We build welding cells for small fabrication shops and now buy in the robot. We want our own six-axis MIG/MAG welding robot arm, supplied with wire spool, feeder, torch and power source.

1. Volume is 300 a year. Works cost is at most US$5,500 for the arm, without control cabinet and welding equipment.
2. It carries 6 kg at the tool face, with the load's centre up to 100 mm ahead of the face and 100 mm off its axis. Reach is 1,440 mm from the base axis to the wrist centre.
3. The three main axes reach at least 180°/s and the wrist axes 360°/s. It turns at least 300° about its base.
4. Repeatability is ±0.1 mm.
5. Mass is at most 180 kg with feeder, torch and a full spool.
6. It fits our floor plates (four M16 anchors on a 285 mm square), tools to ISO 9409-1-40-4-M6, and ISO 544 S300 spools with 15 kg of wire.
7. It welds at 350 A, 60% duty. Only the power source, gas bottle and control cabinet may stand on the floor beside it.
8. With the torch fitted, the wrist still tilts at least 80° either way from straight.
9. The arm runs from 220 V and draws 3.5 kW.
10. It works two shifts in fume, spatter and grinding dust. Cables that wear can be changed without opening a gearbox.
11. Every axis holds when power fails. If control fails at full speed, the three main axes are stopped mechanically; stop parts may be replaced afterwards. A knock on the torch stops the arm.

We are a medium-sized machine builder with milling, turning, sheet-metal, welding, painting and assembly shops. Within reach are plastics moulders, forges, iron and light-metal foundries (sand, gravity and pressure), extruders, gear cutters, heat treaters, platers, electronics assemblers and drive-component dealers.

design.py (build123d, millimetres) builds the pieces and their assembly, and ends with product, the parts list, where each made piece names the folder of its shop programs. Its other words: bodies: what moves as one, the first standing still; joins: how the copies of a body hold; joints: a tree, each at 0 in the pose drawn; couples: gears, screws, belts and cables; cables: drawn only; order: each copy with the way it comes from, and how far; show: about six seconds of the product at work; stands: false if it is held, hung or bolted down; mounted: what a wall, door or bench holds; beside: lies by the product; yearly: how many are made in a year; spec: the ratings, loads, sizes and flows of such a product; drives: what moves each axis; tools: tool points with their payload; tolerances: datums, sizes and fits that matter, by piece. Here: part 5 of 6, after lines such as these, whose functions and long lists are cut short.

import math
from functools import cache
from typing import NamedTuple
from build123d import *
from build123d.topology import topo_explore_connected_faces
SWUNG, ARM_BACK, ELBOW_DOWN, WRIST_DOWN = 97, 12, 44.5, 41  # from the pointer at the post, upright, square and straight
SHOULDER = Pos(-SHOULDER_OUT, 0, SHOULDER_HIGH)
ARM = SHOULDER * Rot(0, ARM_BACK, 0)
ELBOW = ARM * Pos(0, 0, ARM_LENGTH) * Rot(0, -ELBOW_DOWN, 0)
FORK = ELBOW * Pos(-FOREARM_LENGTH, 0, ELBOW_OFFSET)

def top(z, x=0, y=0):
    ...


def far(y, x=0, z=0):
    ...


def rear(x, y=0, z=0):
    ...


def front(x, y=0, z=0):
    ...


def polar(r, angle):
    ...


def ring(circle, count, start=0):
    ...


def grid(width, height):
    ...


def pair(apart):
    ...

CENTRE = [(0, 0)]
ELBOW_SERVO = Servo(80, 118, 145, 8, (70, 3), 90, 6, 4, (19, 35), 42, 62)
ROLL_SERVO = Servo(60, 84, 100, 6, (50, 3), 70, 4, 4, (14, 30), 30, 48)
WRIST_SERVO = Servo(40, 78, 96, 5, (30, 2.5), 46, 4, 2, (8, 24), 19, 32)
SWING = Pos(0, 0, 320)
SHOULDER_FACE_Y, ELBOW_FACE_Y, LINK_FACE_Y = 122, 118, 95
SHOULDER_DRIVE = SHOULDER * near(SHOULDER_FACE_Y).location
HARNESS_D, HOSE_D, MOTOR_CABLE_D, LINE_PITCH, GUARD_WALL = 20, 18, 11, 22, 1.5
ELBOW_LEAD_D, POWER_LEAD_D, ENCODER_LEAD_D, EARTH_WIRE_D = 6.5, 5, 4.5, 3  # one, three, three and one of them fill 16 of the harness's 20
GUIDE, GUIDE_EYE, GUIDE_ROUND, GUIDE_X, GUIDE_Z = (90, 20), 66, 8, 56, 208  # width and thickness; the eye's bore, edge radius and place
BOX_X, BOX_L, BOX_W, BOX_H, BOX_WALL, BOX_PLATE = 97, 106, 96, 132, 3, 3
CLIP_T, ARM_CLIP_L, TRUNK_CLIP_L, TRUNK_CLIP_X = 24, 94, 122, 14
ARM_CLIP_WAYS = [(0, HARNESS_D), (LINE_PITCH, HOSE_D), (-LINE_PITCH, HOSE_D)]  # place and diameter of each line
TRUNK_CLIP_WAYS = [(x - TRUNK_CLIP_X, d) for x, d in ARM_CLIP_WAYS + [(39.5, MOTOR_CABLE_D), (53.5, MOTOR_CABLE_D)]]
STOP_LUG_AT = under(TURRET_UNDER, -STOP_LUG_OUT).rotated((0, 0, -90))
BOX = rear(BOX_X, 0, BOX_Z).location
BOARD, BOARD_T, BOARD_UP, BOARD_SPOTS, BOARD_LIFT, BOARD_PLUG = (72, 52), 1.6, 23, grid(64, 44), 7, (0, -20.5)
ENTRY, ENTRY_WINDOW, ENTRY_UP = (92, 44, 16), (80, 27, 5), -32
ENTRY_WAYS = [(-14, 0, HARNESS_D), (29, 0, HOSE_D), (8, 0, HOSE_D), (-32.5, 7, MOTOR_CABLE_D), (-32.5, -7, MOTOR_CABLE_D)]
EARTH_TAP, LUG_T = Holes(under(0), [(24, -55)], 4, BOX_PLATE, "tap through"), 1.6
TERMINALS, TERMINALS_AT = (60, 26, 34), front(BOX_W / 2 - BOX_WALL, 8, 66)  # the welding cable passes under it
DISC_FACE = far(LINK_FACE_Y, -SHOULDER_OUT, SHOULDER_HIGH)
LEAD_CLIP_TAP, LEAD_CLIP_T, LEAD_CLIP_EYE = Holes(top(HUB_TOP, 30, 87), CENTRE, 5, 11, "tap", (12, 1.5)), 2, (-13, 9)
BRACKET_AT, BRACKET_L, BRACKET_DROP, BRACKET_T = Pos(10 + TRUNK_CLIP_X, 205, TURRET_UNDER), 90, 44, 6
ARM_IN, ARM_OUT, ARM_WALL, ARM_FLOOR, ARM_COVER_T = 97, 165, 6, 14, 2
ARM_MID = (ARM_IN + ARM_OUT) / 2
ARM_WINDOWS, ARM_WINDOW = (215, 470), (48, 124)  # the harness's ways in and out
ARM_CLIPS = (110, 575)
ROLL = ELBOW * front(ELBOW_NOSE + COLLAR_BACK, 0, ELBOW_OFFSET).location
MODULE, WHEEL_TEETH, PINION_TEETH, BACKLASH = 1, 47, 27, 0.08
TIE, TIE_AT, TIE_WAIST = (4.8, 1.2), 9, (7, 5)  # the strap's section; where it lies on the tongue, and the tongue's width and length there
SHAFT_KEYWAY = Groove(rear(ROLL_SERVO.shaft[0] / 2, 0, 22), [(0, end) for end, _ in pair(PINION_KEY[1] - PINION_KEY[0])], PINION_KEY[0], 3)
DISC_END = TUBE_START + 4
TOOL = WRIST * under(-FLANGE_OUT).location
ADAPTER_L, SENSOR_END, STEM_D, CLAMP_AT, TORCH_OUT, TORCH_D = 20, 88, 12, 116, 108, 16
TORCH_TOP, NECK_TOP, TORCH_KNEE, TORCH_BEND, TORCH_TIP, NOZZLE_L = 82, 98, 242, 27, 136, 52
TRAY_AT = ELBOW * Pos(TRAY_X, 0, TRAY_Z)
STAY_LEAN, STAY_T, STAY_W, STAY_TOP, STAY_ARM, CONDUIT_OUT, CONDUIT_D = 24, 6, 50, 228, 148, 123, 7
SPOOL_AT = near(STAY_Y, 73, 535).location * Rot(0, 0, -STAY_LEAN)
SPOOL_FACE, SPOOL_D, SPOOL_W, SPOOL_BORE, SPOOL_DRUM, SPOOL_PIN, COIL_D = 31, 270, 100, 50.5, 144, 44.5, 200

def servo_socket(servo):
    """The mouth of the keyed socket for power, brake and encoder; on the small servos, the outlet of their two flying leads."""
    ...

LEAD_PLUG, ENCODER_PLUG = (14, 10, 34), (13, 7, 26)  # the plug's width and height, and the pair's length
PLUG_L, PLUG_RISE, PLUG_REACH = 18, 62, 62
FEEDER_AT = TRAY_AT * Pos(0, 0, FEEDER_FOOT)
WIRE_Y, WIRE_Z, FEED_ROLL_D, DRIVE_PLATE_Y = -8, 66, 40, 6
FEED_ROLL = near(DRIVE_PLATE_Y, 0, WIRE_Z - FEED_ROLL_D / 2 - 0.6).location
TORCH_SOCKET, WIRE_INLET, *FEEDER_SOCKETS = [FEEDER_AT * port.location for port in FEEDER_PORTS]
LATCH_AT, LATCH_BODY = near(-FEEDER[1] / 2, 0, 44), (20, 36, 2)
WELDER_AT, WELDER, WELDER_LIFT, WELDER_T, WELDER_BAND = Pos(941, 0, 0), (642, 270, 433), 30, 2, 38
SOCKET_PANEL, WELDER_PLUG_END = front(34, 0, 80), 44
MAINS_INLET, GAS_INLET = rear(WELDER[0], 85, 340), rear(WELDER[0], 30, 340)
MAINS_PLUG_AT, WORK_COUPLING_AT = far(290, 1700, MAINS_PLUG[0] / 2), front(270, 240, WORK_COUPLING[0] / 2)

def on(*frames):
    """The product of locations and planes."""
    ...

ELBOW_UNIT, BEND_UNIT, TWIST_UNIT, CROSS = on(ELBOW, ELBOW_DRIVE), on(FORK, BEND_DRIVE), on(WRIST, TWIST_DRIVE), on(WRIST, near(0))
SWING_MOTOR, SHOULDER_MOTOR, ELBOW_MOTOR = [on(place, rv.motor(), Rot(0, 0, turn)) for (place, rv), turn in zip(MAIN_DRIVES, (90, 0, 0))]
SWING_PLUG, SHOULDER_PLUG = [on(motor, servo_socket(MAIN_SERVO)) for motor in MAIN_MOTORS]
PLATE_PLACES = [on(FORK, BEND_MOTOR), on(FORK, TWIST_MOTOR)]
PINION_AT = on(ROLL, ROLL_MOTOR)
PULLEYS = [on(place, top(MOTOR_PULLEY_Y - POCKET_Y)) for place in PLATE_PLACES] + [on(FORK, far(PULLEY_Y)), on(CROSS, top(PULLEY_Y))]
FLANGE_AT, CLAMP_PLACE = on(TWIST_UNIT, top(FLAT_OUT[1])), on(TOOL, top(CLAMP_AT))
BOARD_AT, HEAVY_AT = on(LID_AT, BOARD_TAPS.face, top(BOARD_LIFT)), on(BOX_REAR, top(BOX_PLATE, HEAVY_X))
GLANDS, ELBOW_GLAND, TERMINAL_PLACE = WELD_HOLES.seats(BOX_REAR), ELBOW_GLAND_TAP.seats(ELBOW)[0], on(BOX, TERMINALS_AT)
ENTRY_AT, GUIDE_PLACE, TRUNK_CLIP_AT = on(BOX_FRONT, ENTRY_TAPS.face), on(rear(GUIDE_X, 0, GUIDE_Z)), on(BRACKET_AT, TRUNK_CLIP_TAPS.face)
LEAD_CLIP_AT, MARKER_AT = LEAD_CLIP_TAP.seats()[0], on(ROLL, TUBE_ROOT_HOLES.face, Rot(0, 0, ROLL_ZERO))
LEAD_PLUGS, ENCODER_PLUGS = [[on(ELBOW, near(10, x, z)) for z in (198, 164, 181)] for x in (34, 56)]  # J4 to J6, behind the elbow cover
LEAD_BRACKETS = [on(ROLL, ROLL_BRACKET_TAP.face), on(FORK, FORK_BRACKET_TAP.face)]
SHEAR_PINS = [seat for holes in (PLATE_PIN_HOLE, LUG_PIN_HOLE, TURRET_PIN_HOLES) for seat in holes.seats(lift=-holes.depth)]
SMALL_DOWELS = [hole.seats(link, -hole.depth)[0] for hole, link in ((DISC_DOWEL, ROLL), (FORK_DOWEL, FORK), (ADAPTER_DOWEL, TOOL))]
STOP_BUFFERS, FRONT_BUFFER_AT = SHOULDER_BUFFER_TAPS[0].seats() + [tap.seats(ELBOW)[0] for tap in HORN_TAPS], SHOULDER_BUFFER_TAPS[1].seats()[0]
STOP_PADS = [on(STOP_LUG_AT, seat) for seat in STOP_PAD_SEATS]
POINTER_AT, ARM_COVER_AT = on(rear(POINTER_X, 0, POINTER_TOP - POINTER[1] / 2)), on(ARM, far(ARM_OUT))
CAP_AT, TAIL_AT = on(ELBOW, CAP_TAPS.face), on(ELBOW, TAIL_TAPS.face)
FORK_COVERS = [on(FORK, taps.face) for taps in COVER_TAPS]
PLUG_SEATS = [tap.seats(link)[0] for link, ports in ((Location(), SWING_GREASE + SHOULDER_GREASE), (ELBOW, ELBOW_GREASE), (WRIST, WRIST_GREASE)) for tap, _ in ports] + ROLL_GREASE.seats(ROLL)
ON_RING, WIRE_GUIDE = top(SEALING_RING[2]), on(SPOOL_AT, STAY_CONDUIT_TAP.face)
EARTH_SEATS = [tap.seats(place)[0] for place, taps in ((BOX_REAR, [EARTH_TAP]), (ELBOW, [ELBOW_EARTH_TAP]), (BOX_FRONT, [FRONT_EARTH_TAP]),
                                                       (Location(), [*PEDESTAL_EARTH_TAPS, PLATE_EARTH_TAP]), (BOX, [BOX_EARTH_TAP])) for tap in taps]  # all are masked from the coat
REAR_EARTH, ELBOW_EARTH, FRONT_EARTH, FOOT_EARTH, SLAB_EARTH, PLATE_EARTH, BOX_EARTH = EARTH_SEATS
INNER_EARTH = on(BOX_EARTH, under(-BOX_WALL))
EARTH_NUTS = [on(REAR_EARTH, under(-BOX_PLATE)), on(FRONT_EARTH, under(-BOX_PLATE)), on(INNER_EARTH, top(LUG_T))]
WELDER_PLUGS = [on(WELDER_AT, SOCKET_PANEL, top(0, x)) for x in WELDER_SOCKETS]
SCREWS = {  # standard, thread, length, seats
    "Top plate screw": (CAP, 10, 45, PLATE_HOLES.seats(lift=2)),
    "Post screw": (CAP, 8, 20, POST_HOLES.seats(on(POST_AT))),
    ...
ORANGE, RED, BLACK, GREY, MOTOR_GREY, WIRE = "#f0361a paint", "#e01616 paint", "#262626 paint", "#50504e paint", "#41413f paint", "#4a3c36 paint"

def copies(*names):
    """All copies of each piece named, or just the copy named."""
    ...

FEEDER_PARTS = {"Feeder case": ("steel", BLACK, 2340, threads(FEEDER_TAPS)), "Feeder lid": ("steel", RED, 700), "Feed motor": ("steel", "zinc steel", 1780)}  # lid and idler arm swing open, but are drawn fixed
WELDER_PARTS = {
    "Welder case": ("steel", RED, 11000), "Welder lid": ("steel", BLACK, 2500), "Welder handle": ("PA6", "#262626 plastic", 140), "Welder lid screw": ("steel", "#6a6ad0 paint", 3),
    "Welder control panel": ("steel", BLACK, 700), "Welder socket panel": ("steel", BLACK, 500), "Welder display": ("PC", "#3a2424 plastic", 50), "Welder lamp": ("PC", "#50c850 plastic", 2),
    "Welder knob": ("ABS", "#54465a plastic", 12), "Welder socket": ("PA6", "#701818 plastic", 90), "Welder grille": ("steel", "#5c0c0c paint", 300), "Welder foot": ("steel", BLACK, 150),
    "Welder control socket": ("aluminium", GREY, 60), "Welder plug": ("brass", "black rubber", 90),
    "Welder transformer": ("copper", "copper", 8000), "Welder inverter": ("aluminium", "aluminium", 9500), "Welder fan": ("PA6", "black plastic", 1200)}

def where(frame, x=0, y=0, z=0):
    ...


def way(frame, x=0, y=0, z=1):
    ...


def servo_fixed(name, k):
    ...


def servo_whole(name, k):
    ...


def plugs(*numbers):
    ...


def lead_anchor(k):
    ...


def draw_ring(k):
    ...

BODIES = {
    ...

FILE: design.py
    "elbow": copies("Elbow housing", "Elbow cap", "Elbow cap screw", "Elbow cover", "Elbow cover screw", "Elbow gland", "Lead plug", "Encoder plug", "Roll motor seal", "Roll plate O-ring", "Sleeve O-ring",
                    "Stop buffer-3", "Stop buffer-4", *plugs(5, 6, 9, 10), "Earth lug-2", "Earth screw-2", "Sleeve screw", "Elbow reducer case",
                    "Elbow case screw", "Elbow O-ring", "Shaft seal-3", *servo_fixed("Elbow", 1), "Elbow motor screw", "Roll housing", "Collar screw", "Roll motor plate", "Roll plate screw",
                    "Cable sleeve", "Roll reducer housing", "Roll reducer screw", *servo_fixed("Roll", 1), "Roll motor screw", "Tray saddle", "Near saddle screw", "Far saddle screw",
                    "Feeder tray", "Feeder screw", *FEEDER_PARTS, "Feeder latch", *lead_anchor(1)),
    "elbow rotor": copies("Elbow servo rotor", "Elbow input gear", "Elbow draw screw", draw_ring(3)),
    "feed roll": copies("Feed roll"),
    "roll rotor": copies("Roll servo rotor", "Roll pinion", "Pinion key", "Set screw-7"),
    "roll input": copies("Roll wave generator", "Roll wheel", "Roll wheel screw"),
    "forearm": copies("Roll reducer output", "Roll disc", "Roll disc screw", "Sleeve seal", "Small dowel-1", "Small dowel-2", "Forearm tube", "Zero marker", "Tube root screw",
                      "Fork screw", "Fork", "Fork cover", "Far cover screw", "Near cover screw",
                      "Wrist motor plate", "Bend plate screw", "Twist plate screw", *servo_fixed("Wrist", 1), *servo_fixed("Wrist", 2), "Bend motor screw", "Twist motor screw",
                      "Bend belt", "Twist belt", "Bend reducer housing", "Bend reducer screw", "Cheek bearing outer ring", *lead_anchor(2)),
    "bend rotor": copies("Wrist servo rotor-1", "Plain pulley-1", "Set screw-1"),
    "twist rotor": copies("Wrist servo rotor-2", "Plain pulley-2", "Set screw-2"),
    "bend input": copies("Bend wave generator", "Pulley-1", "Set screw-3"),
    "wrist": copies("Wrist body", "Bend reducer output", "Wrist screw", "Bearing seat", "Seat screw", "Cheek bearing inner ring", "Snap ring", "Cross bearing outer ring", "Twist reducer housing",
                    "Wrist end plate", "End plate screw", *plugs(7, 8)),
    "cross shaft": copies("Cross shaft", "Cross bearing inner ring", "Pulley-2", "Set screw-4", "Mitre gear-1", "Set screw-5"),
    "twist input": copies("Twist wave generator", "Mitre shim", "Mitre gear-2", "Set screw-6"),
    "flange": copies("Twist reducer output", "Tool flange", "Flange screw", "Dowel-3", "Torch adapter", "Adapter screw", "Collision sensor", "Sensor screw", "Torch clamp",
                     "Stem clamp screw", "Torch clamp screw", "Small dowel-3", "Torch neck", "Neck insulator", "Neck conductor", "Torch coupling", "Coupling contact", "Gas nozzle", "Contact tip"),
}


def hinge(name, parent, child, frame, **more):
    return {"name": name, "type": "hinge", "on": parent, "moves": child, "at": where(frame), "axis": way(frame), **more}


JOINTS = [
    hinge("swing", "base", "turret", SWING, range=[-170 - SWUNG, 170 - SWUNG]),
    hinge("shoulder", "turret", "upper arm", on(SHOULDER, far(SHOULDER_FACE_Y)), range=[-155 - ARM_BACK, 90 - ARM_BACK]),
    hinge("elbow", "upper arm", "elbow", on(ELBOW, far(ELBOW_FACE_Y)), range=[ELBOW_DOWN - 85, ELBOW_DOWN + 150]),
    hinge("roll", "elbow", "forearm", ROLL, range=[-180, 180]),
    hinge("bend", "forearm", "wrist", on(FORK, far(0)), range=[WRIST_DOWN - 135, WRIST_DOWN + 135]),
    hinge("twist", "wrist", "flange", FLANGE_AT, range=[-360, 360]),  # the bare arm's ranges: with the torch on, the controller keeps J4 + J6 within 180, and the torch off arm, base and floor cables
    *[hinge(name, parent, name, frame) for name, parent, frame in (
        ("swing rotor", "turret", SWING_MOTOR), ("shoulder rotor", "turret", SHOULDER_MOTOR), ("elbow rotor", "elbow", ELBOW_MOTOR), ("roll input", "elbow", ROLL),
        ("roll rotor", "elbow", PINION_AT), ("bend input", "forearm", PULLEYS[2]), ("bend rotor", "forearm", PULLEYS[0]), ("twist input", "wrist", TWIST_UNIT),
        ("cross shaft", "wrist", PULLEYS[3]), ("twist rotor", "forearm", PULLEYS[1]), ("feed roll", "elbow", on(FEEDER_AT, FEED_ROLL)))],
    hinge("spool", "turret", "spool", on(SPOOL_AT, top(SPOOL_FACE)), holds_by=["Friction washer-1", "Spool hub-1"]),  # the wire turns it, at a ratio that changes as it empties
]
COUPLES = [
    {"follows": "swing rotor", "drive": "swing", "ratio": 105, "between": ["Swing input gear-1", "Swing reducer carrier-1"], "unit": True},
    {"follows": "shoulder rotor", "drive": "shoulder", "ratio": 121, "between": ["Shoulder input gear-1", "Shoulder reducer carrier-1"], "unit": True},
    {"follows": "elbow rotor", "drive": "elbow", "ratio": -108, "between": ["Elbow input gear-1", "Elbow reducer carrier-1"], "unit": True},
    {"follows": "roll input", "drive": "roll", "ratio": -50, "between": ["Roll wave generator-1", "Roll reducer output-1"], "unit": True},
    {"follows": "roll rotor", "drive": "roll input", "ratio": -WHEEL_TEETH / PINION_TEETH, "between": ["Roll pinion-1", "Roll wheel-1"]},
    {"follows": "bend input", "drive": "bend", "ratio": -80, "between": ["Bend wave generator-1", "Bend reducer output-1"], "unit": True},
    {"follows": "bend rotor", "drive": "bend input", "between": ["Plain pulley-1", "Pulley-1"], "belt": "Bend belt-1"},
    {"follows": "twist input", "drive": "twist", "ratio": -50, "between": ["Twist wave generator-1", "Twist reducer output-1"], "unit": True},
    {"follows": "cross shaft", "drive": "twist input", "ratio": -1, "between": ["Mitre gear-1", "Mitre gear-2"]},
    {"follows": "twist rotor", "drive": "cross shaft", "between": ["Plain pulley-2", "Pulley-2"], "belt": "Twist belt-1"},  # J5 adds its own angle to this
]
# Rated torque: the motor's times the ratio, at 80% through an RV and 68% through a strain wave train, and no more than the reducer's own.
# J4's sealed hollow unit drags: of the 1.04 N m that reach it past seal and spur gears it takes about 0.6 unloaded, and the rest gives 18 N m at 85%.
DRIVES = [{"joint": joint, "by": [f"{servo} servo stator-{k}", f"{servo} servo rotor-{k}"], "rated": rated, "peak": peak, "speed": speed, "brake": True}
          for joint, servo, k, rated, peak, speed in (("swing", "Main", 1, 410, 1020, 220), ("shoulder", "Main", 2, 550, 1500, 200), ("elbow", "Elbow", 1, 205, 610, 220),
                                                      ("roll", "Roll", 1, 18, 53, 410), ("bend", "Wrist", 1, 17, 43, 410), ("twist", "Wrist", 2, 10, 30, 610))]
DRIVES[5]["with"] = "bend"
DRIVES.append({"joint": "feed roll", "by": ["Feed motor-1", "Feed roll-1"], "rated": 4, "peak": 8, "speed": 1080})


def put(*names, along=None, back=False, travel=60):
    """A step of the order: the copies come in along the z axis of that frame, from its + side or, with back, its - side."""
    return {"put": [c for n in names for c in ([n] if n[0] == "@" else copies(n))], **({"from": way(along, z=-1 if back else 1), "travel": travel} if along else {})}


def drive_in(*names, room=100):
    """Steps for screws, each along its own axis."""
    steps = []
    for name in names:
        piece, k = name.rsplit("-", 1) if name[-1].isdigit() else (name, 1)
        steps.append(put(name, along=SCREWS[piece][3][int(k) - 1], travel=SCREWS[piece][2] + room))
    return steps


def drive_in_from_side(name):
    """Steps for screws that come in from the side, as something stands in line with them."""
    *_, length, seats = SCREWS[name]
    middle = sum((where(seat) for seat in seats), Vector()) / len(seats)
    return [{"put": [f"{name}-{k + 1}"], "path": [way(seat) * (length + 5), (where(seat) - middle) * 2]} for k, seat in enumerate(seats)]


def put_each(name, places, *numbers):
    return [put(f"{name}-{k}", along=places[k - 1]) for k in numbers]


def grease_plugs(*numbers):
    return [step for k in numbers for step in (put(f"Sealing ring-{k}", along=PLUG_SEATS[k - 1]), *drive_in(f"Grease plug-{k}"))]


def earth_studs(*numbers, room=100):
    return [step for k in numbers for step in (put(f"Earth lug-{k}", along=EARTH_SEATS[k - 1], travel=room), *drive_in(f"Earth screw-{k}", room=room))]


def group(name, *steps):
    return {"group": name, "steps": list(steps)}


def main_drive(name, place, motor, servo, k, seal):
    """Seal, reducer and motor go onto the link that houses them."""
    return [put(f"Shaft seal-{seal}", along=place, back=True, travel=80),
            group(f"{name} reducer", put(f"{name} reducer case", f"{name} reducer carrier"), put(f"{name} O-ring", along=place)),
            put(f"@{name} reducer", along=place, back=True, travel=80), *drive_in(f"{name} case screw"),
            group(f"{name} motor", put(*servo_whole(servo, k)), put(f"{name} input gear", along=motor), put(draw_ring(seal), along=motor),
                  *drive_in(f"{name} draw screw")),
            put(f"@{name} motor", along=place, travel=220), *drive_in(f"{name} motor screw")]


def wrist_motor(name, k):
    place = PLATE_PLACES[k - 1]
    return [group(f"{name} motor", put(*servo_whole("Wrist", k)), put(f"Wrist motor plate-{k}", along=place), *drive_in(f"{name} motor screw"),
                  put(f"Plain pulley-{k}", along=place), *drive_in(f"Set screw-{k}")), put(f"@{name} motor", along=place, travel=130), *drive_in(f"{name} plate screw")]


def tie_leads(k):
    return [put(f"Lead bracket-{k}", along=LEAD_BRACKETS[k - 1]), *drive_in(f"Lead bracket screw-{k}", room=150), {"put": [f"Cable tie-{k}"], "in_place": "tied"}]


ORDER = [
    group("pedestal",
          put("Pedestal"), put("Dowel-1", "Dowel-2", along=SWING), put("Cable guide", along=GUIDE_PLACE, travel=120), *drive_in("Guide screw"),
          group("box front", put("Box front plate"), put("Cable entry", along=ENTRY_AT), *drive_in("Entry screw"), *earth_studs(3), *put_each("Earth nut", EARTH_NUTS, 2)),
          group("battery", put("Battery lid"), put("Board spacer", along=BOX), put("Battery board", along=BOX), *drive_in("Board screw")),
          group("box rear", put("Box rear plate"), put("Heavy connector", along=BOX), *drive_in("Connector screw"), put("Cable gland-1", "Cable gland-2", along=BOX),
                put("Gland nut-1", "Gland nut-2", along=BOX, back=True), *earth_studs(1), *put_each("Earth nut", EARTH_NUTS, 1)),
          group("box", put("Connector box"), put("Earth lug-7", along=BOX_EARTH), *drive_in("Box earth screw"),
                *[{"put": [name], "path": [way(INNER_EARTH) * 15, way(BOX, z=-60)]} for name in ("Earth lug-8", "Earth nut-3")],
                put("Terminal block", along=BOX, travel=80), *drive_in("Terminal screw"), put("@box front", along=BOX, back=True), *drive_in("Box front screw"),
                put("@box rear", along=BOX), *drive_in("Box rear screw"), put("@battery", along=BOX, back=True), *drive_in("Battery lid screw")),
          put("@box", along=BOX, travel=160), *drive_in("Box foot screw"), *earth_studs(4, room=260)),
    put("@pedestal"),
    group("turret",
          put("Turret"), *main_drive("Swing", SWING, SWING_MOTOR, "Main", 1, 1), *main_drive("Shoulder", SHOULDER_DRIVE, SHOULDER_MOTOR, "Main", 2, 2), put("Angle plug", along=SHOULDER_PLUG),
          put("Straight plug", along=SWING_PLUG),
          *grease_plugs(1, 2, 3, 4), put("Zero pointer", along=POINTER_AT), *drive_in("Pointer screw"), put("Lead clip", along=SWING), *drive_in("Lead clip screw"),
          group("stop lug", put("Stop lug"), *put_each("Swing buffer", STOP_PADS, 1, 2)), *put_each("Stop dowel", SHEAR_PINS, 2, 3, 4), put("@stop lug", along=STOP_LUG_AT), *drive_in("Lug screw"),
          put("Neck", along=SWING, back=True), group("top plate", put("Top plate"), put("Stop dowel-1", along=SWING), put("Stop post", along=SWING), *drive_in("Post screw")),
          put("@top plate", along=SWING, back=True), *drive_in("Swing carrier screw")),
    put("@turret", along=SWING), put("Top plate washer", along=SWING, travel=20), *drive_in_from_side("Top plate screw"), *earth_studs(5, 6),
    group("shoulder stop", put("Shoulder stop"), *put_each("Stop buffer", STOP_BUFFERS, 1, 2), put("Front buffer", along=FRONT_BUFFER_AT),
          put("Cable bracket", along=BRACKET_AT, back=True), *drive_in("Bracket screw")),

    put("@shoulder stop", along=DISC_FACE), *drive_in("Shoulder stop screw"), put("Trunk clip", along=TRUNK_CLIP_AT), *drive_in("Trunk clip screw"),
    put("Upper arm", along=ARM_COVER_AT), *drive_in("Shoulder carrier screw"),
    group("elbow", put("Elbow housing"), *main_drive("Elbow", ELBOW_UNIT, ELBOW_MOTOR, "Elbow", 1, 3), *grease_plugs(5, 6), put("Elbow gland", along=ELBOW_GLAND),
          *put_each("Stop buffer", STOP_BUFFERS, 3, 4), *earth_studs(2, room=160)),
    put("@elbow", along=ELBOW_UNIT), *drive_in("Elbow carrier screw"),
    group("arm cover", put("Arm cover"), put("Edge trim", along=ARM_COVER_AT)), put("@arm cover", along=ARM_COVER_AT), *drive_in("Arm cover screw"),
    put("Harness clip", along=ARM_COVER_AT), *drive_in("Arm clip screw"),
    group("roll cartridge",
          put("Roll housing"), put("Sleeve O-ring", along=ROLL, travel=80), put("Cable sleeve", along=ROLL, travel=90), *drive_in("Sleeve screw"), *grease_plugs(9, 10),
          group("roll unit", put("Roll reducer housing", "Roll reducer output", "Roll wave generator"), put("Roll wheel", along=ROLL, back=True), *drive_in("Roll wheel screw")),
          put("@roll unit", along=ROLL, travel=90), *drive_in("Roll reducer screw")),
    put("@roll cartridge", along=ROLL, travel=180), *drive_in("Collar screw"),
    group("roll disc", put("Roll disc"), put("Sleeve seal", "Small dowel-1", along=ROLL)), put("@roll disc", along=ROLL), *drive_in("Roll disc screw"),
    group("roll motor", put(*servo_whole("Roll", 1)), group("roll plate", put("Roll motor plate"), put("Roll motor seal", along=ROLL, back=True)), put("@roll plate", along=ROLL),
          *drive_in("Roll motor screw"), put("Roll plate O-ring", along=ROLL), put("Pinion key", along=on(PINION_AT, SHAFT_KEYWAY.face)), put("Roll pinion", along=ROLL), *drive_in("Set screw-7")),
    {"put": ["@roll motor"], "path": [way(ROLL, z=-28.5), way(ROLL, 0, 20, 0), way(ROLL, z=-170)]}, *drive_in("Roll plate screw", room=150),
    put("Forearm tube", along=ROLL), put("Zero marker", along=on(MARKER_AT, rear(0))), *drive_in_from_side("Tube root screw"),
    group("wrist",
          group("wrist body", put("Wrist body"), *grease_plugs(7, 8)), put("Fork"), *put_each("Small dowel", SMALL_DOWELS, 2), put("@wrist body", along=on(FORK, front(0)), travel=130),
          put("Bend reducer housing", "Bend reducer output", "Bend wave generator", along=BEND_UNIT, back=True), *drive_in("Bend reducer screw", "Wrist screw"),
          group("cross shaft", put("Bearing seat"), group("shaft and bearing", put("Cross shaft"), put("Cross bearing inner ring-2", "Cross bearing outer ring-2", along=CROSS, back=True)),
                put("@shaft and bearing", along=CROSS),  # pressed in by the outer ring, and the other bearing by both rings at once
                put("Cross bearing inner ring-1", "Cross bearing outer ring-1", along=CROSS, back=True), put("Mitre gear-1", along=CROSS, back=True), *drive_in("Set screw-5")),
          put("@cross shaft", along=CROSS, travel=80), *drive_in("Seat screw"), put("Cheek bearing inner ring", "Cheek bearing outer ring", along=CROSS), put("Snap ring", along=CROSS),
          group("twist unit", put("Twist reducer housing", "Twist reducer output", "Twist wave generator"), put("Mitre shim", along=TWIST_UNIT, back=True),
                put("Mitre gear-2", along=TWIST_UNIT, back=True), *drive_in("Set screw-6")),
          put("@twist unit", along=TWIST_UNIT), put("Wrist end plate", along=TWIST_UNIT), *drive_in("End plate screw"),
          group("tool flange", put("Tool flange"), put("Dowel-3", along=TOOL)), put("@tool flange", along=TOOL), *drive_in("Flange screw"),  # its pin is pressed in on the bench
          put("Pulley-1", along=PULLEYS[2]), put("Pulley-2", along=CROSS), *drive_in("Set screw-3", "Set screw-4"), *wrist_motor("Bend", 1), *wrist_motor("Twist", 2), *tie_leads(2),
          {"put": ["Bend belt-1", "Twist belt-1"], "in_place": "wound"}),  # each is hooked over the flanged pulley, slid onto the motor's, then tensioned by the slotted plate
    put("@wrist", along=ROLL), *drive_in_from_side("Fork screw"), *tie_leads(1),
    put("Fork cover-1", along=FORK_COVERS[0]), put("Fork cover-2", along=FORK_COVERS[1]), *drive_in("Far cover screw", "Near cover screw"),  # covers and bearing seat lie on liquid gasket, which is not drawn
    put("Lead plug", "Encoder plug", along=TAIL_AT, travel=120), put("Elbow cap", along=CAP_AT, travel=100), put("Elbow cover", along=TAIL_AT), *drive_in("Elbow cap screw", "Elbow cover screw"),
    group("torch adapter", put("Torch adapter"), put("Small dowel-3", along=TOOL)), put("@torch adapter", along=TOOL), *drive_in("Adapter screw"),
    put("Collision sensor", along=TOOL), *drive_in("Sensor screw"),
    group("torch", put("Torch neck", "Neck insulator", "Neck conductor", "Gas nozzle", "Contact tip"), put("Torch clamp", along=TOOL, back=True),
          put("Torch coupling", "Coupling contact", along=TOOL, back=True), *drive_in("Torch clamp screw")),
    put("@torch", along=TOOL), *drive_in("Stem clamp screw"),
    group("feeder", put("Feeder tray"), put("Tray saddle", along=TRAY_AT, back=True), put(*FEEDER_PARTS, "Feed roll", along=TRAY_AT), *drive_in("Feeder screw"),
          put("Feeder latch", along=on(FEEDER_AT, LATCH_AT))),
    put("@feeder", along=TRAY_AT), *drive_in("Near saddle screw", "Far saddle screw"),
    group("stay", put("Spool stay"), put("Wire guide", along=WIRE_GUIDE), put("Spool axle", along=SPOOL_AT), *drive_in("Axle screw")),
    put("@stay", along=SPOOL_AT), *drive_in("Stay screw"), put("Spool guard", along=SPOOL_AT, travel=150), *drive_in("Guard screw"),
    *[put(name, along=SPOOL_AT, travel=150) for name in ("Friction washer", "Spool hub", "Driving pin", "Tab washer", "Brake spring", "Hub washer", "Lock nut")],
    put("Wire spool", "Wire coil", along=SPOOL_AT, travel=150), put("Hub cap", along=SPOOL_AT),
    put(*WELDER_PARTS, along=WELDER_AT), put("Mains plug", "Work lead coupling", along=MAINS_PLUG_AT),
]
JOINS = [  # the dowels are m6 in H7 holes
    *[[a, b, "press"] for a, b in (
        ("Dowel-1", "Pedestal-1"), ("Dowel-2", "Pedestal-1"), ("Dowel-3", "Tool flange-1"), ("Driving pin-1", "Spool hub-1"), ("Shaft seal-1", "Turret-1"), ("Shaft seal-2", "Turret-1"),
        ("Shaft seal-3", "Elbow housing-1"), ("Cheek bearing inner ring-1", "Bearing seat-1"), ("Sleeve seal-1", "Roll disc-1"), ("Roll motor seal-1", "Roll motor plate-1"),
        ("Stop dowel-1", "Top plate-1"), *[(f"Stop dowel-{k}", "Turret-1") for k in (2, 3, 4)], ("Small dowel-1", "Roll disc-1"), ("Small dowel-2", "Fork-1"), ("Small dowel-3", "Torch adapter-1"),
        *[(f"Cross bearing {side} ring-{k}", seat) for k in (1, 2) for side, seat in (("inner", "Cross shaft-1"), ("outer", "Bearing seat-1"))],
        ("Straight plug-1", "Main servo stator-1"), ("Angle plug-1", "Main servo stator-2"),  # pushed on, and locked by their bayonet rings
        ("Feeder latch-1", "Feeder lid-1"))],  # held by barbs of its own
    ["Torch clamp-1", "Collision sensor-1", "clamp"], ["Torch clamp-1", "Torch neck-1", "clamp"],
    ["Swing buffer-1", "Stop lug-1", "glue"], ["Swing buffer-2", "Stop lug-1", "glue"],
    ["Cable tie-1", "Lead bracket-1", "tie"], ["Cable tie-2", "Lead bracket-2", "tie"],
    ["Tray saddle-1", "Feeder tray-1", "weld"],  # six spot welds
]


def via(body, frame, *points):
    """Points of a cable on a body, in that frame: x, y, z and the direction there."""
    return [[body, where(frame, *p[:3]), way(frame, *p[3:]).normalized()] for p in points]


def cable(d, *runs):
    return {"d": d, "finish": "black rubber", "through": [point for run in runs for point in run]}


def round_the_pedestal(k):
    """Line k's loop of 0.9 m: a half turn up from the box's entry, through the guide's eye, and free from there to the trunk clip."""
    (y, z, reach), ahead = EYE_WAYS[k], Vector(-1, 0, 0)
    start, eye = (ENTRY_AT * Pos(*ENTRY_WAYS[k][:2], ENTRY[2])).position, Vector(GUIDE_X, y, GUIDE_Z + z)
    rise = Vector(0, eye.Y - start.Y, eye.Z - start.Z) / 2
    turn = [(*(eye - rise * (1 + c) + ahead * (reach + rise.length * s)), *(rise * s + ahead * rise.length * c)) for c, s in ring(2, 12)[:7]]
    return via("base", WORLD, (*start, *ahead), *turn, *[(*eye, *-ahead)] * bool(reach), *J1_LOOPS[k][:2]) + via("turret", WORLD, *J1_LOOPS[k][2:]) + in_the_trunk_clip(k, 1)


def in_the_trunk_clip(k, end):
    return via("turret", TRUNK_CLIP_AT, (TRUNK_CLIP_WAYS[k][0], end * CLIP_T / 2, CLIP_T / 2, 0, -1, 0))


def past_the_swing(k):
    """Line k from inside the box to the top of the trunk clip."""
    return via("base", ENTRY_AT, (*ENTRY_WAYS[k][:2], -BOX_PLATE, 0, 0, 1)) + round_the_pedestal(k) + in_the_trunk_clip(k, -1)


def up_the_arm(k):
    """A free bow of 0.75 m past J2, then from clip to clip: the harness in the middle runs inside the arm, the two welding lines in the open air."""
    x, y = ARM_CLIP_WAYS[k][0], ARM_OUT + ARM_COVER_T + CLIP_T / 2
    inside = [(0, ARM_OUT + 1, ARM_WINDOWS[0], 0, -0.6, 1), (0, ARM_MID + 4, sum(ARM_WINDOWS) / 2, 0, 0, 1), (0, ARM_OUT + 1, ARM_WINDOWS[1], 0, 0.6, 1)]
    low, high = [[(x, y, z + end, 0, 0, 1) for end, _ in pair(CLIP_T)] for z in ARM_CLIPS]
    return via("turret", WORLD, *J2_BOWS[k][:3]) + via("upper arm", WORLD, *J2_BOWS[k][3:]) + via("upper arm", ARM, *low, *inside * (not x), *high)


def to_the_feeder(k, *points):
    """A free bow of 0.6 m past J3, and into the feeder's socket k."""
    return via("elbow", WORLD, *points) + via("elbow", FEEDER_SOCKETS[k], (0, 0, 20, 0, 0, -1), (0, 0, 3, 0, 0, -1))


def through_the_gland(body, gland):
    return via(body, gland, (0, 0, 26, 0, 0, -1), (0, 0, -8, 0, 0, -1))


def from_the_gland(k, *points):
    """Lead k of the harness, from the end of its sheath on through the elbow."""
    return via("elbow", ELBOW_GLAND, (*HARNESS_WAYS[k], -8, 0, 0, -1)) + via("elbow", ELBOW, *points)


def down_the_forearm(k, *points):
    """Way k from tie to tie, through the sleeve in the J4 reducer; this length takes the twist."""
    x, y = SLEEVE_WAYS[k]
    return (via("elbow", LEAD_BRACKETS[0], (x, -y, TIE_AT + TIE[0], 0, 0, -1)) + via("elbow", ROLL, (x, y, DISC_END, 0, 0, 1))
            + via("forearm", LEAD_BRACKETS[1], (-x, y, TIE_AT, 0, 0, -1)) + via("forearm", FORK, *points))


def plugged(kind, k, before, *after):
    """The power or encoder lead of wrist axis k: from the harness to its plug, and on from there to the servo's outlet."""
    d, plugs, size, side = kind
    body, motor, servo = ("forearm", PLATE_PLACES[k - 1], WRIST_SERVO) if k else ("elbow", PINION_AT, ROLL_SERVO)
    plug_in, plug_out = [via("elbow", plugs[k], (0, 0, z, 0, 0, 1)) for z in (0, size[2])]
    return cable(d, before, plug_in), cable(d, plug_out, *after, via(body, on(motor, servo_socket(servo)), (-1.5, side, 0, 0, 0, -1)))


def from_the_welder(k, *points):
    return via("base", WELDER_PLUGS[k], (0, 0, WELDER_PLUG_END, 0, 0, 1)) + via("base", WORLD, *points)


def at_the_lug(seat, angle, out=-1, body="base"):
    """A wire's end on the rim of a ring lug; out: 1 where it leaves the lug."""
    x, y = polar(4.5, angle)
    return via(body, seat, (x, y, LUG_T, out * x, out * y, out * 1.4))


def earth_wire(*runs):
    return {**cable(EARTH_WIRE_D, *runs), "finish": "green plastic"}


# Supply, from the controller's fused cabinet through the heavy connector
#   220 V three-phase from six servo drivers. J1, J2: 9 A, 27 A peak, 1.5 mm2, three 10 A poles a phase; each has a hybrid cable of its own, and a 30 A plug at the motor.
#   The uncut harness feeds J3 to J6. J3: 4.5 A, 13.5 A peak, 0.75 mm2, two poles a phase, a hybrid lead straight to the motor's own socket.
#   J4: 1.6 A, 4.8 A peak; J5, J6: 1.1 A, 3.3 A peak; 0.3 mm2, one pole a phase. Each has a power lead (phases, earth, brake) with a 600 V 9 A plug,
#   and a screened encoder lead with a signal plug of another shape.
#   24 V 4 A to the six brakes, each from its driver's brake output. 5 V 1.2 A and a serial pair to the six encoders, each on its driver's input.
#   Poles in use: 33 for phases, 7 for brakes, 16 for encoders, 7 for the power source, 2 for the collision sensor; 65 of 72.
#   3.6 V from the fused cell on the battery board keeps the encoders' turn counts.
#   Earth: 2.5 mm2 from the heavy connector to the rear plate, and on to the box, its front plate, the pedestal and the top plate; in the cables to the elbow and each motor's frame.
#   Each of these has a screw of its own in a bare thread, and a toothed lug that bites through the coat.
#   The stop buttons on cabinet and pendant open the contactor before the drivers and both channels of the arc enable, and the brakes fall in.
# Welding: the power source takes 380 V 21 A by its own cord, and gas from the bottle's regulator at its back.
#   14 to 32 V, 350 A at 60% duty, on a 70 mm2 cable of its own (400 A at 60% in free air), uncut through the box to the feeder, and on through the torch cable to the contact tip.
#   The return comes from the table's work lead through the coupling straight to the power source; no welding current passes through the robot or the torch's clamp.
#   The control hose holds the 6 mm gas tube and, from the power source's feeder driver, 24 V 5 A for the feed motor, 0.3 A for the gas valve, and 5 V and two tracks for the feed encoder.
#   The controller commands the weld by CAN (arc start, current, voltage, wire speed; back come arc on and faults), with a two-channel 24 V arc enable:
#   heavy connector, 5 mm lead, terminal block, control cable, the power source's middle socket.
#   The collision sensor's break contact, 24 V, runs through torch cable and control hose to the terminal block, and by that lead into the stop chain.
# The loops at J1, J2 and J3, the torch cable and the wire conduit hang free between their clamps; their middle points ride on the nearest link
WORLD = Location()
EYE_WAYS = [(-6, 12, 24), (6, -14, 0), (17, 6, 30), (-21, -1, 12), (-14, -14, 0)]  # each line's place in the eye, and its straight run before it
HARNESS_WAYS, SLEEVE_WAYS = CENTRE + ring(12, 7, -90), grid(5.4, 5.4)
POWER, ENCODER = (POWER_LEAD_D, LEAD_PLUGS, LEAD_PLUG, 3), (ENCODER_LEAD_D, ENCODER_PLUGS, ENCODER_PLUG, -3)
J1_LOOPS = [
    [(163, 2, 250, 0.8, 0.3, 0.2), (218, 67, 259, 0.2, 1, 0), (195, 161, 219, -0.8, 0.8, -0.9), (109, 184, 176, -1, 0, 0), (22, 195, 226, -0.5, 0.3, 0.8)],
    [(176, 13, 195, 0.7, 0.1, 0.1), (252, 78, 198, 0.3, 0.9, 0), (235, 177, 171, -0.8, 1, -0.4), (138, 213, 153, -0.9, -0.1, 0.1), (44, 210, 219, -0.5, 0.1, 0.8)],
    [(159, 37, 216, 1, 0.5, -0.1), (216, 107, 206, 0.2, 1, 0), (180, 203, 193, -0.7, 0.5, -0.1), (82, 230, 175, -1, 0, 0), (3, 228, 211, -0.6, -0.1, 0.8)],
    [(150, 3, 222, 1, 0.5, 0.3), (216, 78, 233, 0.2, 0.8, -0.1), (218, 187, 209, -0.1, 0.9, -0.3), (151, 256, 185, -1, 0.2, 0), (63, 245, 222, -0.7, -0.4, 0.9)],
    [(162, -15, 204, 0.7, 0.2, 0.2), (246, 51, 233, 0.5, 0.8, 0.1), (263, 179, 192, -0.3, 0.9, -0.4), (183, 240, 168, -0.8, 0.1, 0.1), (112, 233, 222, -0.3, -0.2, 0.7)]]
J2_BOWS = [  # their bends are tightest with the arm laid back, at 4.4 diameters of the harness
    [(66, 231, 474, 0.6, 0.7, 1), (72, 312, 531, -0.4, 1, 0.3), (8, 377, 530, -1, 0.4, -0.3), (-98, 351, 480, -0.9, -1, -0.5), (-150, 236, 492, -0.2, -1, 0.7)],
    [(83, 245, 464, 0.6, 0.9, 1), (83, 338, 516, -0.5, 1, 0.2), (7, 399, 507, -0.9, 0.2, -0.3), (-93, 358, 458, -0.7, -1, -0.4), (-132, 232, 479, -0.1, -1, 0.8)],
    [(54, 211, 483, 0.7, 0.5, 1), (74, 277, 544, -0.2, 1, 0.5), (25, 351, 557, -1, 0.7, -0.2), (-65, 364, 518, -1, -0.4, -0.6), (-171, 230, 511, -0.2, -0.9, 0.6)]]
CABLES = [
    # welding cable and its return
    cable(HOSE_D, from_the_welder(0, (780, -25, 72, -1, 0.5, -0.1), (580, 35, 44, -1, 0.1, -0.1), (361, 28, 32, -1, -0.03, 0.05)), through_the_gland("base", GLANDS[0]),
          past_the_swing(1), up_the_arm(1),
          to_the_feeder(0, (20, 199, 1212, 0.2, 0.4, 1), (-13, 271, 1340, -0.9, 0.5, 1), (-119, 246, 1431, -0.8, -1, 0.6))),
    cable(HOSE_D, from_the_welder(2, (681, 150, 55, -1, 0.15, -0.17), (430, 165, 14, -1, 0.3, -0.05)), via("base", WORK_COUPLING_AT, (0, 0, 0, 0, 0, 1))),
    # control hose, before and behind the box; inside, its gas tube and its cores are joined at the terminal block
    cable(HOSE_D, from_the_welder(1, (744, 40, 78, -1, 0.27, -0.1), (611, 70, 54, -1, 0.15, -0.2), (398, 72, 30, -1, -0.15, 0.08)), through_the_gland("base", GLANDS[1]),
          via("base", GLANDS[1], (0, 0, -30, 0, 0, -1))),
    *[cable(6, via("base", ENTRY_AT, (ENTRY_WAYS[2][0], y, -BOX_PLATE, 0, 0, -1)), via("base", WORLD, point), via("base", TERMINAL_PLACE, (x, -TERMINALS[1] / 2, 26, 0, 1, 0)))
      for y, point, x in ((4, (124, 14, 70, 1, 0.4, 0.9), 20), (-4, (123, 13, 82, 0.6, 0.3, 0.9), 2))],
    cable(HOSE_D, past_the_swing(2), up_the_arm(2),
          to_the_feeder(1, (-54, 211, 1215, -0.1, 0.9, 1), (-108, 293, 1309, -0.7, 0.3, 1), (-178, 240, 1412, -0.3, -0.9, 0.4))),
    cable(5, via("base", TERMINAL_PLACE, (0, -6, TERMINALS[2], 0, 0, 1)), via("base", HEAVY_AT, (-2, 2, -20, 0, 0, 1))),
    # J1 and J2: they pass under the upper arm's sweep, and rise beside it
    cable(MOTOR_CABLE_D, via("base", HEAVY_AT, (-10, -36, -20, 0, 0, -1)), past_the_swing(3),
          via("turret", WORLD, (83, 162, 404, 0.6, -0.7, 0), (146, 108, 399, 0.8, -0.6, 0), (182, 30, 442, -0.4, -0.8, 0.7)), via("turret", SWING_PLUG, (0, 0, PLUG_L, 0, 0, -1))),
    cable(MOTOR_CABLE_D, via("base", HEAVY_AT, (-10, -22, -20, 0, 0, -1)), past_the_swing(4),
          via("turret", WORLD, (90, 201, 399, 1, -0.8, 0.5), (132, 154, 390, 0.3, -1, -0.5), (140, 93, 395, -0.1, -1, 0.7), (108, 67, 427, -0.9, 0, 0.4)),
          via("turret", LEAD_CLIP_AT, (0, *LEAD_CLIP_EYE, -1, 0, 0)), via("turret", WORLD, (-60, 74, 515, -0.1, 0.1, 0.9), (-163, 63, 651, -0.3, -1, 0.3)),
          via("turret", SHOULDER_PLUG, (0, -PLUG_REACH, PLUG_RISE, 0, 1, 0))),
    # harness of J3 to J6, and its leads
    cable(HARNESS_D, via("base", HEAVY_AT, (6, -30, -20, 0, 0, -1)), past_the_swing(0), up_the_arm(0),
          via("elbow", WORLD, (-12, 215, 1154, 0.1, 0.6, 0.8), (-43, 246, 1255, -1, 0, 1), (-108, 201, 1295, -0.5, -0.7, 0)), through_the_gland("elbow", ELBOW_GLAND)),
    cable(ELBOW_LEAD_D, from_the_gland(0, (-1, 32, 156, -0.1, -0.2, -0.7), (-10, 44, 106, 0.1, 0.1, -1), (-11, 22, 68, -0.1, -0.7, -0.5), (-18, -33, 53, -0.1, -1, 0), (-14, -71, 58, 0.4, -1, 0.1), (-4, -91, 50, 0.5, -0.8, -1)),
          via("elbow", on(ELBOW_MOTOR, servo_socket(ELBOW_SERVO)), (0, 0, 0, 0, 0, -1))),
    *plugged(POWER, 0, from_the_gland(7, (10, 36, 201, 0.9, -0.2, 0.2)), via("elbow", ELBOW, (41, -58, 181, 0.1, -0.3, -1), (44, -47, 150, 0, 0.7, -0.5))),
    *plugged(ENCODER, 0, from_the_gland(1, (25, 38, 207, 0.8, 0, 0.1)), via("elbow", ELBOW, (55, -47, 185, -0.1, -0.5, -0.9), (50, -42, 152, -0.2, 0.7, -0.7))),
    *plugged(POWER, 1, from_the_gland(4, (13, 37, 162, 1, -0.5, -0.3)),
             via("elbow", ELBOW, (18, -50, 163, -0.9, -0.3, 0), (-9, -42, 160, -0.8, 1, -0.3), (-20, -10, 152, -0.7, 1, -0.1)), down_the_forearm(2, (193, -12, -2, -0.7, -0.9, -0.4))),
    *plugged(ENCODER, 1, from_the_gland(3, (26, 38, 158, 0.7, -0.1, -0.2)),
             via("elbow", ELBOW, (40, -52, 164, -1, -0.9, -0.1), (-2, -54, 156, -0.9, 0.8, -0.2), (-22, -17, 151, -0.4, 1, 0)), down_the_forearm(3, (191, -23, -1, -0.6, -1, -0.5))),
    *plugged(POWER, 2, from_the_gland(6, (1, 40, 188, 0.7, -0.3, 0.2)),
             via("elbow", ELBOW, (17, -54, 180, -0.9, -0.3, -0.1), (-9, -46, 173, -0.8, 1.1, -0.4), (-17, -14, 161, -0.5, 0.9, -0.5)),
             down_the_forearm(1, (194, 4, 14, -1, 0.1, 0.9), (164, 17, 26, -1, 0.5, 0.1))),
    *plugged(ENCODER, 2, from_the_gland(2, (29, 37, 169, 1, -0.2, 0)),
             via("elbow", ELBOW, (42, -52, 178, -1, -0.9, -0.2), (-2, -44, 168, -0.8, 0.9, -0.2), (-12, -29, 162, -0.7, 1, -0.5)),
             down_the_forearm(0, (196, -1, 16, -1, 0.2, 1), (160, 22, 32, -1, 0.7, 0))),
    # Each line's J1 loop wears a polyethylene spiral guard, which takes the rubbing and is changed when worn
    *[{**cable(d + 2 * GUARD_WALL, round_the_pedestal(k)), "finish": "black plastic"} for k, (_, _, d) in enumerate(ENTRY_WAYS)],
    # encoder battery
    cable(4, via("base", BOARD_AT, (*BOARD_PLUG, BOARD_T, 0, 0, 1)), via("base", WORLD, (125, -14, 118, 0.4, -0.9, 0.9), (147, -23, 127, 0.7, 0.1, -0.1)), via("base", HEAVY_AT, (0, 18, -20, 0, 0, 1))),
    # protective earth
    earth_wire(via("base", HEAVY_AT, (-6, 36, -20, 0, 0, -1)), via("base", WORLD, (167, -14, 142, -0.2, 0.8, 0.9), (180, 3, 154, 0.7, 0.3, 0)), at_the_lug(REAR_EARTH, 180)),
    earth_wire(at_the_lug(REAR_EARTH, 90, 1), via("base", WORLD, (183, 25, 131, -1, 0.1, 0.2), (155, 29, 140, -1, 0.2, 0), (132, 38, 111, -0.1, 0.2, -0.9)), at_the_lug(INNER_EARTH, 0)),
    earth_wire(at_the_lug(INNER_EARTH, 45, 1), via("base", WORLD, (125, 34, 111, 0.3, -0.5, 0.9), (131, 9, 135, -0.4, -0.8, 0.9), (111, 7, 152, -1, 0.7, 0.2)), at_the_lug(FRONT_EARTH, 180)),
    earth_wire(at_the_lug(BOX_EARTH, 135, 1), via("base", WORLD, (149, 54, 73, 0.8, 0.2, -0.4), (184, 67, 48, 0, 0.4, -0.8)), at_the_lug(FOOT_EARTH, 0)),
    earth_wire(at_the_lug(SLAB_EARTH, 0, 1), via("base", WORLD, (135, 56, 281, -0.2, 0.6, 1)), at_the_lug(PLATE_EARTH, -90)),
    earth_wire(from_the_gland(5, (-8, 34, 155, 0.1, 0, -1), (-2, 44, 121, 0.2, 0.1, -0.7), (10, 40, 87, 0.3, -0.2, -0.8)), at_the_lug(ELBOW_EARTH, 90, body="elbow")),
    cable(16, via("base", on(WELDER_AT, MAINS_INLET), (0, 0, 20, 0, 0, 1), (45, -150, 110, 0.2, -1, 0)), via("base", MAINS_PLUG_AT, (0, 0, 0, 0, 0, 1))),
    # The torch cable is 0.8 m long; its slack bows out beside the forearm. With bends of R150 it lets J5 go 120 degrees down, or J4 or J6 half round.
    # While a torch is on, the controller keeps J5 between 120 down and 90 up, and J4 and J6 together within 180.
    cable(21, via("elbow", TORCH_SOCKET, (0, 0, 98, 0, 0, 1)), via("elbow", WORLD, (-682, -120, 1200, -1, -0.24, -0.93)), via("flange", TOOL, (-TORCH_OUT, 0, TORCH_TOP, 0, 0, 1))),
    cable(3, via("flange", TOOL, (-14, -8, SENSOR_END, 0, 0, 1), (-36, -5, CLAMP_AT - 2, -1, 0, 0), (14.5 - TORCH_OUT, 0, CLAMP_AT - 3, -1, 0, 0))),
    # The conduit is 1.7 m long and clamped at both ends, which are 1.44 m apart at most; its slack bows out behind the robot.
    cable(CONDUIT_D, via("turret", WIRE_GUIDE, (0, 0, -8, 0, 0, 1), (0, 0, 14, 0, 0, 1)), via("upper arm", WORLD, (417, 83, 962, 0.7, 1, 0.3), (506, 340, 1204, -0.4, 0.28, 1)),
          via("elbow", WORLD, (63, 59, 1512, -1, -0.8, 0.3)), via("elbow", WIRE_INLET, (0, 0, 22, 0, 0, -1))),
    {**cable(1.2, via("turret", SPOOL_AT, (-90, 45, 100, 1, 2, 0.2), (0, STAY_TOP - 14, CONDUIT_OUT, 0, 1, 0), (0, STAY_TOP, CONDUIT_OUT, 0, 1, 0))), "finish": WIRE},
]


def move(seconds, *values, **more):
    *angles, wire = values
    feed = {"feed roll": math.degrees(2 * wire / FEED_ROLL_D), "spool": -math.degrees(2 * wire / COIL_D)}
    return {"move": {joint["name"]: angle for joint, angle in zip(JOINTS, angles)} | feed, "seconds": seconds, **more}


def close_fit(bore, k, position=0.05, size="H7"):
    """Step k of a bore as a close fit."""
    d, depth = bore.steps[k]
    return {"at": bore.face.offset(1.5 - depth).origin, "d": d, "size": size, "position": position, "ra": 1.6}


def turned_fit(step, size, position=0.03, ra=1.6):
    """A step of a turned shape as a close fit."""
    d, end = step
    return {"at": [0, 0, end - 1.5], "d": d, "size": size, "position": position, "ra": ra}
